**Background**

Electricians need one hand tool that grips, pulls and twists wire, cuts wire, nails and screws, and flattens sleeves. We want 9-inch lineman's pliers for daily trade use. They are a mid-priced tool: cost matters, but not at the expense of a sound joint or edge. We plan 200,000 a year.

**Goals**

- On a wire pushed as near the pivot as it will go, give at least eight times the hand's force, taken at the widest point of the handles.
- Cut a wire standing out of a flat surface to a stub of 3 mm or less.
- Finish every cut: nothing else may touch before the cutting edges meet.
- Open with 13.3 N or less at the handles, with no more than 0.10 mm of play at the pivot.
- Weigh no more than 520 g.
- Be comfortable under a hard squeeze by a bare hand. Electrical insulation is not required.

**Constraints**

- Sizes to ASME B107.20: length 228.6 to 254.0 mm, head width 29.5 to 37.1 mm, joint thickness 12.7 to 19.3 mm.
- Closed, the handles span 41.4 to 54.1 mm without any covering, and do not touch.
- The tips open at least 22.2 mm. Closed, they stand apart by more than 0 and at most 1.02 mm.
- The sleeve-flattening faces stand 0.38 to 1.60 mm apart when closed.
- Hardness: cutting edges 55 to 65 HRC, handles 35 to 50 HRC, pivot 25 to 50 HRC.
- Proof load: 115 N m on the handles about the pivot, with the tips on a test piece and no permanent set.
- Working load: repeated hard cuts with 600 N from one hand, applied up to 150 mm behind the pivot.
- Used outdoors, in damp and dirt, with occasional oiling.

The designer's answer:

**What the hand asks of the head**

1. **Two load cases.** The hardest cut is 600 N at 150 mm behind the pivot. I expect a wire pushed home to lie about 12 mm ahead of the pivot, so it sees 600 × 150 / 12 = 7.5 kN. The hand and the wire push each lever the same way, so the pivot carries 7.5 + 0.6 = 8.1 kN. The proof load of 115 N m sizes the handles.

2. **A small boss, to bring the wire close.** The joint plate ahead of the pivot has a radius of only 8.5 mm, and the knives start at 10.4 mm. The handles are widest about 110 mm back, so the ratio on the wire is 110 / 12 = 9.2. A 12 mm boss would push the wire out to about 15.5 mm and give 7.1, which fails the brief. A 7.5 mm boss would leave only 1.25 mm of wall round the rivet head's 12.5 mm recess; 8.5 mm leaves 2.25 mm, and about 1.75 mm where the knife's throat cuts into the boss.

3. **Knives near the underside.** Knives at mid-thickness would leave a stub of 6.35 mm even in the thinnest joint allowed. I put the edges 6 mm below the middle of a 16 mm head, so the stub is about 2 mm. A pocket 22 mm long and 12 mm wide, open at the top, gives the offcut room. The price is that cutting force acts 6 mm off the plane where the levers meet, and twists the joint.

**Two levers on one pivot**

4. **A lap joint.** Each lever is cut to half thickness, 8 mm, where they cross. In a box joint one lever passes through a slot in the other. It resists twist better, but even a 19.3 mm head would leave three layers of about 6.4 mm, and the slot must be closed round the second lever. Open laps can be milled, hardened and ground singly, which suits 200,000 a year. Behind the rivet the plate reaches back 21.5 mm, to give the lap length against the twist.

5. **A stepped rivet.** Upsetting a plain rivet squeezes both plates together, so the opening force would depend on the hammer. Here a 9.97 mm journal runs in the moving half's 10 mm bore, and its shoulder seats on the fixed half. The journal is 6 mm long and the moving plate is 5.98 mm thick under the rivet's head, so 0.02 mm of end play remains once the tail is set. The 8.5 mm shank has 56.7 mm² at the lap: 8,100 / 56.7 = 143 MPa in shear.

6. **Stops at both ends.** Closed, the knife edges meet first. The tips are then 0.5 mm apart and the crusher lands 1.2 mm. Open, the straight flank of each plate meets the other jaw's shoulder after 40°. The tips stand 2 × 47.5 × sin 20° + 0.5 × cos 20° = 33 mm apart.

**Edges, teeth and crusher**

7. **Blunt, strong knives.** Each edge is a 75° wedge with a 0.1 mm land. The bevels run out in 2 mm radii, because a square corner at the throat would start a crack.

8. **Radii at the jaw's root.** The lap's front wall has a 2 mm fillet sunk 0.7 mm below the lap face. The mating flank is relieved to clear it at the stop. The corner between boss and jaw is filled at 5 mm radius, less what the pocket and the knife's throat cut away.

9. **Gripping faces.** They taper 1°, so the tips bite first on thin work. Crossed grooves 0.4 mm deep, spaced 1.5 mm along the jaw, hold wire against both pulling and slipping sideways.

10. **Crusher behind the joint.** Its middle is about 29 mm from the rivet, so it multiplies the hand's force by 110 / 29 = 3.8.

**Handles that bow, and their covering**

11. **Solid bowed handles.** They narrow from 10.9 × 12.5 mm at the front of the grip to 8 × 9.8 mm near the end. With the proof moment applied 184 mm back, the force is 115 / 0.184 = 625 N. At 70 mm the bending moment is 625 × 0.114 = 71 N m. Taking the 9.8 × 12.3 mm section as an ellipse, Z = π × 12.3 × 9.8² / 32 = 116 mm³, and the stress is about 610 MPa. The steel yields at about 1,450 MPa at 48 HRC.

12. **Soft grips.** Bare steel would be hard on the palm. A TPE coat, 1.1 mm thick at the front and 1.5 mm toward the end, spreads the squeeze. Dipping in plastisol is a fair alternative with cheaper tooling; moulding sets the wall directly, at the price of a parting line. The grips are at most about 15 mm thick, so the 16 mm head still lies flat on a surface.

**Making 200,000 a year**

- **Halves, O1 tool steel:** drop forged, since the bowed, rounded handles and the pocket would waste much bar if milled. Forged faces need draft: 7° generally, 12° beside the crusher lands. Each half has its own dies, because the pocket faces opposite ways relative to the joint plate.
- **Machining:** lap, outline, bevels and teeth are milled; the rivet hole is drilled and reamed. Inside corners are rounded for the cutter, and run-outs 0.4 mm deep clear the wheel that grinds the lap.
- **Heat treatment:** oil harden and temper to 48 HRC, then induction-harden the knives to 60 HRC right to their rear end, where a wire pushed home is cut. A zone that stopped short would leave 48 HRC there, 7 below the least allowed. The second treatment is bought outside.
- **Finish:** blacken, then grind the working faces bright. Oil protects the rest.
- **Rivet, 23MnB4:** cold-headed, hardened right through to 40 HRC, since a hard skin alone would leave the core too soft, then ground in one plunge so that all steps agree.
- **Grips, TPE:** moulded over the primed handles, gated at the pointed end so that the cavity fills evenly all round. Retractable pins centre the steel.
- **Bought parts:** none.

**Order of assembly**

1. Stand the rivet on its head.
2. Lower the moving half over it, lap upward.
3. Oil the lap, then lower the fixed half onto the rivet's shoulder.
4. Heat only the tail, upset it into the countersink and quench it.
5. Grind both faces flush and work the joint free.
6. Grind the knives as a pair until they close evenly from end to end.
7. Degrease and prime the handles, open the pliers wide and mould the grips.
8. Test opening force, cutting and hardness.

**Check against the brief**

| Target | Verdict |
|---|---|
| Force on wire, at least 8 times | Met on paper at 9.2; the wire's seat is an estimate to be tested |
| Stub up to 3 mm | Met: about 2 mm |
| Cutting nails and screws | Not shown: the force they need has to be worked out against the 7.5 kN, then tried on the edges |
| Edges meet first | Met as drawn: tips and crusher stay 0.5 and 1.2 mm apart. Grinding 0.2 mm in all off the knives' middles would let the tips touch, so the stock to leave on for step 6 must be settled |
| Opening force up to 13.3 N | To be tested |
| Pivot play up to 0.10 mm | Not shown yet: 0.03 mm on the journal and 0.02 mm endways are the drawn sizes, when new; tolerances must be set that keep the play within 0.10 mm and the joint unclamped after setting |
| Mass up to 520 g | Met as modelled: about 57 cm³ of steel and 13 g of grips, 460 g; to be worked out again with the thicker jaw root |
| Comfort under a hard squeeze | To be tested |
| Length, head width, thickness | Met: 240 × 32.6 × 16 mm |
| Closed handle span | Met: about 50 mm over steel; the grips stay about 8 mm apart |
| Tip opening and closed gap | Met: 33 mm and 0.5 mm |
| Crusher gap | Met: 1.2 mm |
| Knife hardness | Met at 60 HRC from end to end, but only with the outside induction treatment, whose depth at the throat is still to be tried; untreated steel is 48 HRC, a miss |
| Handle hardness | Met: 48 HRC |
| Pivot hardness | Met at 40 HRC through the head and journal; missed at the tail until trials have settled its quench |
| Proof load | Handles met at about 610 MPa; the whole joint to be tested |
| Repeated 600 N cuts | Missed at the jaw's root by my estimate, and still to be tested; see below |
| Damp and dirt | To be tested; relies on blackening and oil |
| Mid-range cost | Not costed; forging, outside hardening and rivet setting are to be priced before release |

The weak spot is the root of the fixed half's jaw. I estimate that the hardest cut brings one spot there close to yield, and that unlimited life needs a squeeze below about 300 N. The same cut may bed the rivet's tail slightly into its countersink. Both follow from low knives and a small boss, which I chose for the short stub and the leverage.

**Jaw root, knife throat and rivet: still to be put right**

- **Jaw root:** it must be made thick enough to carry repeated 600 N cuts, which will cost weight. How thick, and where the metal can go between the pocket, the lap and the boss, has to be worked out.
- **Knives:** how shallow the 60 HRC zone must stay at their rear end, to keep the root tough, has to be tried.
- **Rivet:** trial settings must show that the quenched tail, and the shank next to it, reach at least 25 HRC, and that the plate round the tail does not crack. I have yet to work out how far repeated cuts bed the tail, which adds play, and how the shank bears bending at its 0.2 mm shoulder radius. If either fails, the tail must be wider or the shank thicker.

The model that follows doesn't have the thicker jaw root yet. All three points hold up release, the jaw root above all, since a cracked jaw can snap under a full squeeze.

design.py (build123d, millimetres) builds the pieces and their assembly, and ends with product, the parts list, where each made piece names the folder of its shop programs. Its other words: bodies: what moves as one, the first standing still; joins: how the copies of a body hold; joints: a tree, each at 0 in the pose drawn; holds_by: the pair that keeps a setting, or hand, or load; stops: copies that meet at the end of a range; order: each copy with the way it comes from, and how far; show: about six seconds of the product at work; stands: false if it is held, hung or bolted down; set: formed after fitting; yearly: how many are made in a year; spec: the ratings, loads, sizes and flows of such a product.

FILE: design.py
"""High-leverage lineman's pliers, 9 inch. A half has its rivet hole on Z, its lap on z = 0 and its knife on y = 0."""
from functools import cache
from math import acos, copysign, cos, degrees, isclose, radians, tan

from build123d import *


STEEL = "tool steel O1"
BODY_HRC, KNIFE_HRC = 48, 60  # ASME B107.20 asks 35 to 50 for the handles and 55 to 65 for the edges

# Head
THICK = 16  # joint thickness to ASME B107.20
FACE = THICK / 2
NOSE_X, SIDE_Y = 47.5, 15.5
DRAFT = 7  # of the forged faces, but for the crusher's
TIP_GAP = 0.5  # shut; ASME B107.20 asks over 0 and up to 1.02
JAW_TAPER = 1  # degrees, so that the tips bite first on thin work
CRUSHER_GAP = 1.2  # shut, between milled lands; ASME B107.20 asks 0.38 to 1.60
CRUSHER_DRAFT = 12  # forged, at each side of the land
NECK_ANGLE = 15  # where the neck leaves the crusher face
# The jaw's crowned back: x, y at the faces, y at the parting line
CROWN = [(-14, 16.8, 18.6), (-1, 16, 17.8), (12, 14.5, 16.4), (25, 11.6, 13.8), (38, 7.4, 9.6), (50, 2.2, 3.4)]

# Lap joint: each plate is half the head thick, and the lower is like the upper
BOSS_R = 8.5  # the plate ahead of the rivet
SEAM_X, SEAM_R, BLEND_R = -6.5, 15, 30  # the plate behind the rivet
SEAM_GAP = 0.3
WEB_R = 5  # from the boss into the jaw; it keeps a wire forward on the knives
FILLET_R, FILLET_DEPTH = 2, 0.7  # at the knife's ends, and sunk along the foot of the jaw's shoulder
ROOT_R = 1  # at the foot of the lap's rear wall
RUN_OUT_WIDTH, RUN_OUT_DEPTH, RUN_OUT_ARC = 10, 0.4, (140, 115)  # for the wheel that grinds the lap
STOP_RELIEF, STOP_LENGTH = 0.6, 14  # under the flank, to clear the shoulder's fillet at the stop
FLANK_ANGLE, FLANK_LENGTH = 24, 17.5  # the plate's straight edge
EAR_X, EAR_Y, HEEL_END = -14.3, 16.3, -16  # the widest point of the head
STEP_X, STEP_ANGLE, STEP_R = -36.5, 42, 2  # from the head down to the neck
FACET_X, FACET_ANGLE, FACET_SLOPE, FACET_REACH = 7.5, 40, 45, 12  # on the corner of the jaw's shoulder
CORNER_R = 1.5  # the crusher's inside corner
SWING = 40  # degrees from shut to the stop
AJAR = 0.8

# Cutter
KNIFE_START, KNIFE_END = 10.4, 27.5
KNIFE_Z, KNIFE_LAND = -6, 0.1
# The knife's faces: z at y = 0, angle, width, and the x at which the flat begins
INNER_BEVEL = (KNIFE_Z + KNIFE_LAND, 40, 1.5, KNIFE_START)
OUTER_BEVEL = (KNIFE_Z, -35, 3.6, KNIFE_START)
THROAT = (-FACE, 90, 3.5, KNIFE_START - 0.6)  # the land runs on into the boss, to ease the notch there
POCKET_END, POCKET_Y, POCKET_ROOT_Y = 30.5, 6, 2
POCKET_REAR_ANGLE, POCKET_FRONT_ANGLE = 30, 22
POCKET_R = 2  # its forged corners
FLOOR_Z, FLOOR_ANGLE = -5, 20
FIXED_DRAFT, MOVING_DRAFT = 15, 5  # the pocket's rear walls; the fixed half's buttresses its overhanging knife
RECESS_LENGTH, RECESS_ANGLE, RECESS_R = 16.5, 7, 6  # cutting clearance under the nose

# Gripping face, cross-hatched out to the tip
KNURL_X, KNURL_PITCH, KNURL_TEETH, KNURL_DEPTH = 34.3, 1.5, 9, 0.4
KNURL_ROWS = 8  # teeth across the jaw

# Handle: x, its middle's distance from the centre line, width, thickness, inner and outer corner radius
HANDLE = [
    (-16, 5.2, 20.8, 12.5, 1.5, 5.5),
    (-33, 7.1, 15, 12.5, 1.5, 5.5),
    (-51, 10.5, 10.9, 12.5, 1.5, 5.5),
    (-70, 15.2, 9.8, 12.3, 1.8, 5.3),
    (-90, 19.2, 9.1, 12, 2.1, 5.1),
    (-110, 20.7, 8.8, 11.7, 2.4, 4.8),
    (-130, 20, 8.6, 11.4, 2.7, 4.6),
    (-150, 17.4, 8.5, 11, 3.1, 4.3),
    (-165, 16.8, 8.4, 10.6, 3.4, 4),
    (-177, 17.6, 8.3, 10.2, 3.6, 3.8),
    (-184, 18.4, 8, 9.8, 3.7, 3.7),
]

# Grip
GRIP_WALLS = [1.1, 1.1, 1.1, 1.3, 1.4, 1.5, 1.5, 1.5, 1.5, 1.5, 1.5]  # at the handle's rows
GRIP_DRAFT, GRIP_LIP_R = 2, 0.6
GRIP_MOUTH, GRIP_SLANT = (-52.5, -11), 7
DRIP = [(-186, 18.6, 0.95), (-188, 18.6, 0.83), (-190, 18.4, 0.62), (-191.5, 18.2, 0.37), (-192.8, 18, 0.08)]  # x, y, scale

# Rivet
HEAD_D, HEAD_H, HEAD_PLAY = 12.5, 2, 0.08
BORE_D, SHANK_D, TAIL_D = 10, 8.5, 12
BREAK, UNDER_R = 0.3, 0.2  # chamfers of the holes, and radii under head and shoulder
PLAY, END_PLAY = 0.03, 0.02  # on the journal and under the head
HEAD_R, JOURNAL_R = (HEAD_D - HEAD_PLAY) / 2, (BORE_D - PLAY) / 2


def slope(angle):
    return tan(radians(angle))


def polar(length, angle):
    return Vector(length, 0).rotate(Axis.Z, angle)


def wall(x, y, z, facing, lean):
    """A plane that faces so many degrees from +X and leans back as it rises."""
    return Plane((x, y, z), z_dir=polar(1, facing) + Vector(0, 0, slope(lean)))


# Where the joint's arcs and lines meet
SEAM = Vector(SEAM_X, 0)
BLEND_ANGLE = 90 + degrees(acos((BLEND_R - SIDE_Y) / (BLEND_R - SEAM_R)))
SEAM_END = SEAM + polar(SEAM_R, BLEND_ANGLE)
BLEND_END = SEAM_END - polar(BLEND_R, BLEND_ANGLE) + Vector(0, BLEND_R)
BOSS_END = polar(BOSS_R, FLANK_ANGLE - 90)
FLANK_END = BOSS_END - polar(FLANK_LENGTH, FLANK_ANGLE)
STOP_ANGLE = 90 - FLANK_ANGLE - SWING
SHOULDER_END = Vector(BOSS_R / cos(radians(STOP_ANGLE)) - SIDE_Y * slope(STOP_ANGLE), SIDE_Y)
SHOULDER = SHOULDER_END - Vector(KNIFE_START, 0)
SHOULDER_ANGLE = SHOULDER.get_angle(Vector(0, 1))
FILLET_AT = Vector(KNIFE_START, 0, FILLET_DEPTH - FILLET_R) - polar(FILLET_R, SHOULDER_ANGLE)
RELIEF_AT = BOSS_END + polar(FILLET_R - STOP_RELIEF, FLANK_ANGLE - 90)


def jaw_y(x):
    """The gripping face's distance from the centre line."""
    return TIP_GAP / 2 + (NOSE_X - x) * slope(JAW_TAPER)


def rims(part, diameter):
    """The full circles of that size, lowest first."""
    circles = part.edges().filter_by(GeomType.CIRCLE)
    return circles.filter_by(lambda edge: edge.is_closed and isclose(2 * edge.radius, diameter)).sort_by(Axis.Z)


def section(x, y, width, thick, inner_r, outer_r, draft=DRAFT):
    """Across a handle, above the parting line: drafted, and rounder toward the palm."""
    with BuildSketch(Pos(x, -y) * Plane.YZ.location) as sketch:
        Trapezoid(width, thick / 2, 90 - draft, align=(Align.CENTER, Align.MIN))
        fillet(sketch.vertices().sort_by(Axis.X)[1], outer_r)
        fillet(sketch.vertices().sort_by(Axis.X)[-2], inner_r)
    return sketch.sketch.face()


@cache
def handle():
    """Above the parting line, like the heel and the crown."""
    x, y = HANDLE[-1][:2]
    with BuildPart() as part:
        loft([section(*row) for row in HANDLE])
        revolve(section(*HANDLE[-1]).split(Plane.XZ.offset(y)), Axis((x, -y, 0), (0, 0, -1)), 180)
    return part.part


def heel(height, ear):
    """The handle with its V-shaped step up to the head, and the drafted crusher face that runs out into the neck."""
    with BuildPart() as part:
        with Locations((HEEL_END, 0)):
            Box(3 * EAR_Y, 3 * EAR_Y, THICK, align=(Align.MAX, Align.CENTER, Align.MIN))
        split(bisect_by=wall(STEP_X, 0, 0, 270 - STEP_ANGLE, DRAFT), keep=Keep.BOTTOM)
        split(bisect_by=ear, keep=Keep.BOTTOM)
        add(handle())
        fillet(part.edges(Select.NEW), STEP_R)
        split(bisect_by=Plane.XY.offset(height), keep=Keep.BOTTOM)
        split(bisect_by=wall(0, 0, 0, 90, CRUSHER_DRAFT), keep=Keep.BOTTOM)
        with BuildSketch(wall(STEP_X, -CRUSHER_GAP / 2, 0, 90 + NECK_ANGLE, DRAFT)):
            Circle(FACE)
        extrude(amount=FACE, mode=Mode.SUBTRACT)
    return part.part


def crown():
    """The room outside the jaw's rounded back."""
    with BuildPart() as part:
        for x, edge, ridge in CROWN:
            with BuildSketch(Plane.YZ.offset(x)):
                with BuildLine():
                    arc = TangentArc((ridge, 0), (edge, FACE), tangent=polar(1, 90 + DRAFT))
                    past = arc @ 1 + (arc % 1) * 2
                    Polyline(arc @ 1, past, (2 * SIDE_Y, past.Y), (2 * SIDE_Y, 0), arc @ 0)
                make_face()
        loft()
    return part.part


def plate():
    """Outline of the jaw and its joint plate."""
    with BuildSketch() as sketch:
        with BuildLine():
            seam = CenterArc(SEAM, SEAM_R, BLEND_ANGLE, 90)
            Polyline(seam @ 1, (HEEL_END, -EAR_Y), (EAR_X, -EAR_Y), FLANK_END, BOSS_END)
            RadiusArc((BOSS_R, 0), BOSS_END, BOSS_R)
            Polyline((BOSS_R, 0), (KNIFE_END, 0), (KNIFE_END, jaw_y(KNIFE_END)),
                     (NOSE_X, jaw_y(NOSE_X)), (NOSE_X, SIDE_Y), BLEND_END)
            RadiusArc(SEAM_END, BLEND_END, BLEND_R)
        make_face()
        fillet(sketch.vertices().sort_by_distance((BOSS_R, 0, 0))[0], WEB_R)
    return sketch.sketch


def lap():
    """Room for the other half's plate. Its straight shoulder stops that plate's flank at full swing."""
    with BuildSketch() as sketch:
        with BuildLine():
            rear = CenterArc(SEAM, SEAM_R + SEAM_GAP, 180, 90)
            Polyline(rear @ 1, (SEAM_X, -2 * SIDE_Y), SHOULDER_END - SHOULDER * 2, SHOULDER_END + SHOULDER,
                     (-2 * SIDE_Y, SIDE_Y), rear @ 0)
        make_face()
    return sketch.sketch


def lap_cuts():
    """The lap, the run-out along its rear wall and under the crusher's corner, the shoulder's fillet and the flank's relief."""
    with BuildPart() as run_out:
        with BuildLine(mode=Mode.PRIVATE) as path:
            CenterArc(SEAM, SEAM_R + SEAM_GAP - RUN_OUT_WIDTH / 2, *RUN_OUT_ARC)
        with BuildSketch(Plane.XY.offset(RUN_OUT_DEPTH)):
            SlotArc(path.edge(), RUN_OUT_WIDTH)
            with Locations((HEEL_END, -CRUSHER_GAP / 2)):
                Rectangle(SEAM_R, RUN_OUT_WIDTH, align=(Align.MAX, Align.MIN))
        extrude(amount=-THICK)
        fillet(run_out.edges().group_by(Axis.Z)[-1], ROOT_R)
    with BuildPart() as floor:
        extrude(lap(), THICK, dir=(0, 0, -1))
        split(bisect_by=wall(*FILLET_AT, SHOULDER_ANGLE, 0), keep=Keep.BOTTOM)
        with BuildSketch(Plane(FILLET_AT, x_dir=(0, 0, -1), z_dir=SHOULDER)):
            SlotCenterPoint((FACE, 0), (0, 0), 2 * FILLET_R)
        extrude(amount=2 * SIDE_Y, both=True)
    with BuildPart() as relief:
        with BuildSketch(Location(RELIEF_AT, FLANK_ANGLE)):
            SlotCenterToCenter(2 * STOP_LENGTH, 2 * FILLET_R)
            split(bisect_by=Plane.XZ)
        revolve(axis=Axis(RELIEF_AT, polar(1, FLANK_ANGLE)))
    return [floor.part, run_out.part, relief.part]


def facet():
    with BuildPart() as part:
        with BuildSketch(wall(FACET_X, SIDE_Y, -FACE, 90 + FACET_ANGLE, -FACET_SLOPE)):
            Circle(FACET_REACH)
        extrude(amount=FACE)
    return part.part


@cache
def lever():
    """What the two halves have in common."""
    with BuildPart() as part:
        extrude(plate(), FACE)
        add(crown(), mode=Mode.SUBTRACT)
        add(heel(FACE, Plane.XZ.offset(EAR_Y)).split(Plane.XZ.offset(CRUSHER_GAP / 2)))
        lower = mirror(about=Plane.XY, mode=Mode.PRIVATE)
        fillet(part.edges().sort_by_distance((SEAM_X - SEAM_R, 0, FACE / 2))[:2], CORNER_R)
        add(lower)
        add([*lap_cuts(), facet()], mode=Mode.SUBTRACT)
    return part.part


def pocket(rear_draft):
    """Half of the six-sided pocket, as forged: drafted walls, round corners and a floor that falls to the knife."""
    walls = [wall(BOSS_R, POCKET_ROOT_Y, FACE, facing, rear_draft) for facing in (0, -POCKET_REAR_ANGLE)]
    walls += [wall(0, POCKET_Y, FACE, 270, DRAFT), wall(POCKET_END, 0, FACE, 180 + POCKET_FRONT_ANGLE, DRAFT)]
    with BuildPart() as part:
        Box(2 * NOSE_X, 2 * SIDE_Y, 2 * THICK)
        for plane in (*walls, wall(0, 0, FLOOR_Z, 270, 90 - FLOOR_ANGLE)):
            split(bisect_by=plane)
        fillet(part.edges(), POCKET_R)
    return part.part


def off_knife(z, angle, along, away=FILLET_R):
    """The (y, z) that lies so far along a face of the knife, and so far off it."""
    return Vector(0, z) + polar(along, angle) + polar(away, angle + copysign(90, angle))


def knife_cut(z, angle, width, start):
    """The room over a face of the knife. The face is flat for the whole length of the edge, and runs out in radii."""
    first, last = off_knife(z, angle, 0), off_knife(z, angle, width)
    with BuildPart() as part:
        with BuildSketch(Plane.YZ.offset(start)):
            Polygon(first, last, (-BOSS_R, last.Y), (-BOSS_R, first.Y), align=None)
        extrude(amount=KNIFE_END - start, dir=(1, 0, 0))
        offset(amount=FILLET_R)
    return part.part


def recess():
    """Under the nose, from the knife's end out to the tip."""
    with BuildPart() as part:
        with BuildSketch(Plane.XZ):
            with Locations(Pos(NOSE_X, -FACE) * Rot(0, 0, -RECESS_ANGLE) * Pos(0, -RECESS_R)):
                SlotCenterToCenter(2 * RECESS_LENGTH, 2 * RECESS_R)
        extrude(amount=SIDE_Y, both=True)
    return part.part


@cache
def knurl():
    """Vee grooves in two directions, from a straight one out to the tip."""
    with BuildPart() as part:
        for way in (1, -1):
            across = (way * KNURL_ROWS * KNURL_PITCH, 0, THICK)
            starts = [(k - KNURL_ROWS / 2) * KNURL_PITCH for k in range(1, KNURL_TEETH + KNURL_ROWS)]
            with BuildSketch(*[Plane((x, 0, 0), x_dir=(0, 1, 0), z_dir=across) for x in starts]):
                RegularPolygon(KNURL_DEPTH, 4)
            extrude(amount=FACE + 2 * KNURL_PITCH, both=True)
        Box(NOSE_X, THICK, 2 * THICK, align=(Align.MIN, Align.CENTER, Align.CENTER), mode=Mode.INTERSECT)
        with BuildSketch():
            RegularPolygon(KNURL_DEPTH, 4)
        extrude(amount=THICK, both=True)
    return Pos(KNURL_X, jaw_y(KNURL_X)) * Rot(0, 0, -JAW_TAPER) * part.part


def jaw_cuts(rear_draft):
    """For a jaw whose pocket opens toward +Z."""
    return [pocket(rear_draft), *(knife_cut(*face) for face in (INNER_BEVEL, OUTER_BEVEL, THROAT)), recess(), knurl()]


def make_fixed_half():
    """Its plate lies on the pocket's side, and holds the rivet's tail."""
    with BuildPart() as part:
        add(lever())
        add(jaw_cuts(FIXED_DRAFT), mode=Mode.SUBTRACT)
        with Locations((0, 0, FACE)):
            CounterSinkHole(SHANK_D / 2, TAIL_D / 2, counter_sink_angle=90)
        chamfer(rims(part, SHANK_D)[0], BREAK)
    return part.part


def make_moving_half():
    """Its plate lies on the knives' side, and turns under the rivet's head."""
    with BuildPart() as part:
        add(lever())
        add([cut.mirror(Plane.XY) for cut in jaw_cuts(MOVING_DRAFT)], mode=Mode.SUBTRACT)
        with Locations((0, 0, FACE)):
            CounterBoreHole(BORE_D / 2, HEAD_D / 2, HEAD_H + END_PLAY)
        chamfer(rims(part, BORE_D), BREAK)
    return part.part


def make_rivet():
    """As set: the shoulder seats on the fixed half, so the upset tail cannot clamp the joint."""
    shank, tail = SHANK_D / 2, TAIL_D / 2
    with BuildPart() as part:
        with BuildSketch(Plane.XZ):
            Polygon((0, -FACE), (HEAD_R, -FACE), (HEAD_R, HEAD_H - FACE), (JOURNAL_R, HEAD_H - FACE), (JOURNAL_R, 0),
                    (shank, 0), (shank, FACE - tail + shank), (tail, FACE), (0, FACE), align=None)
        revolve()
        fillet([rims(part, 2 * JOURNAL_R)[0], rims(part, SHANK_D)[0]], UNDER_R)
    return part.part


def grip_skin():
    rows = [(x, y, width + 2 * coat, thick + 2 * coat, inner_r + coat, outer_r + coat)
            for (x, y, width, thick, inner_r, outer_r), coat in zip(HANDLE, GRIP_WALLS)]
    drip = rows[-1:] + [(x, y, *(size * factor for size in rows[-1][2:])) for x, y, factor in DRIP]
    with BuildPart() as part:
        for run in (rows, drip):
            loft([section(*row, GRIP_DRAFT) for row in run])
        split(bisect_by=wall(*GRIP_MOUTH, 0, 180 - GRIP_SLANT, 0))
        fillet(part.faces().sort_by(Axis.X)[-1].edges().sort_by(Axis.Z)[1:], GRIP_LIP_R)
    return part.part


def make_grip():
    with BuildPart() as part:
        add(grip_skin())
        add(handle(), mode=Mode.SUBTRACT)
        mirror(about=Plane.XY)
    return part.part


if __name__ == "__main__":
    fixed = Location((0, 0, FACE), (0, 0, AJAR / 2))
    moving = Location((0, 0, FACE), (180, 0, AJAR / 2))
    grip = make_grip()
    assembly = Compound(children=[
        fixed * make_fixed_half(),  # Fixed half-1
        moving * make_moving_half(),  # Moving half-1
        fixed * make_rivet(),  # Rivet-1
        fixed * grip,  # Grip-1
        moving * grip,  # Grip-2
    ])

SHUT, OPEN = -AJAR, SWING - AJAR
product = {
    "name": "Lineman's pliers",
    "yearly": 200000,
    "pieces": {  # the halves are black on all but their ground faces
        "Fixed half": {"folder": "fixed_half", "material": STEEL, "finish": "steel", "inside": "blackened steel"},
        "Moving half": {"folder": "moving_half", "material": STEEL, "finish": "steel", "inside": "blackened steel"},
        "Rivet": {"folder": "rivet", "material": "bolt steel 23MnB4", "finish": "steel", "set": True},
        "Grip": {"folder": "grip", "material": "TPE", "finish": "#2c55a8 plastic"},
    },
    "bodies": {"fixed": ["Fixed half-1", "Rivet-1", "Grip-1"], "moving": ["Moving half-1", "Grip-2"]},
    "joins": [["Rivet-1", "Fixed half-1", "stake"],  # set hot, and ground flush with both faces
              ["Grip-1", "Fixed half-1", "overmould"],
              ["Grip-2", "Moving half-1", "overmould"]],
    "joints": [{"name": "open", "type": "hinge", "on": "fixed", "moves": "moving", "at": [0, 0, FACE], "axis": [0, 0, -1],
                "range": [SHUT, OPEN], "holds_by": "hand"}],
    "stops": [{"joint": "open", "at": at, "between": ["Moving half-1", "Fixed half-1"]} for at in (SHUT, OPEN)],
    "order": [{"put": ["Rivet-1"]},
              *({"put": [half], "from": [0, 0, 1], "travel": 30} for half in ("Moving half-1", "Fixed half-1")),
              # The grips are moulded in place, once the riveted pair is ground and its knives are matched
              *({"put": [copy], "from": [-1, 0, 0], "travel": 150} for copy in ("Grip-1", "Grip-2"))],
    "stands": False,
    "spec": {"size": [240, 55, THICK], "grams": 460,
             "loads": [{"joint": "open", "newtons": 600},  # a hard squeeze
                       {"joint": "open", "newton_metres": 115}]},  # the proof load, with the tips on a test piece
    "show": [{"move": {"open": at}, "seconds": 1.5} for at in (OPEN, SHUT, OPEN / 2, SHUT)],
}
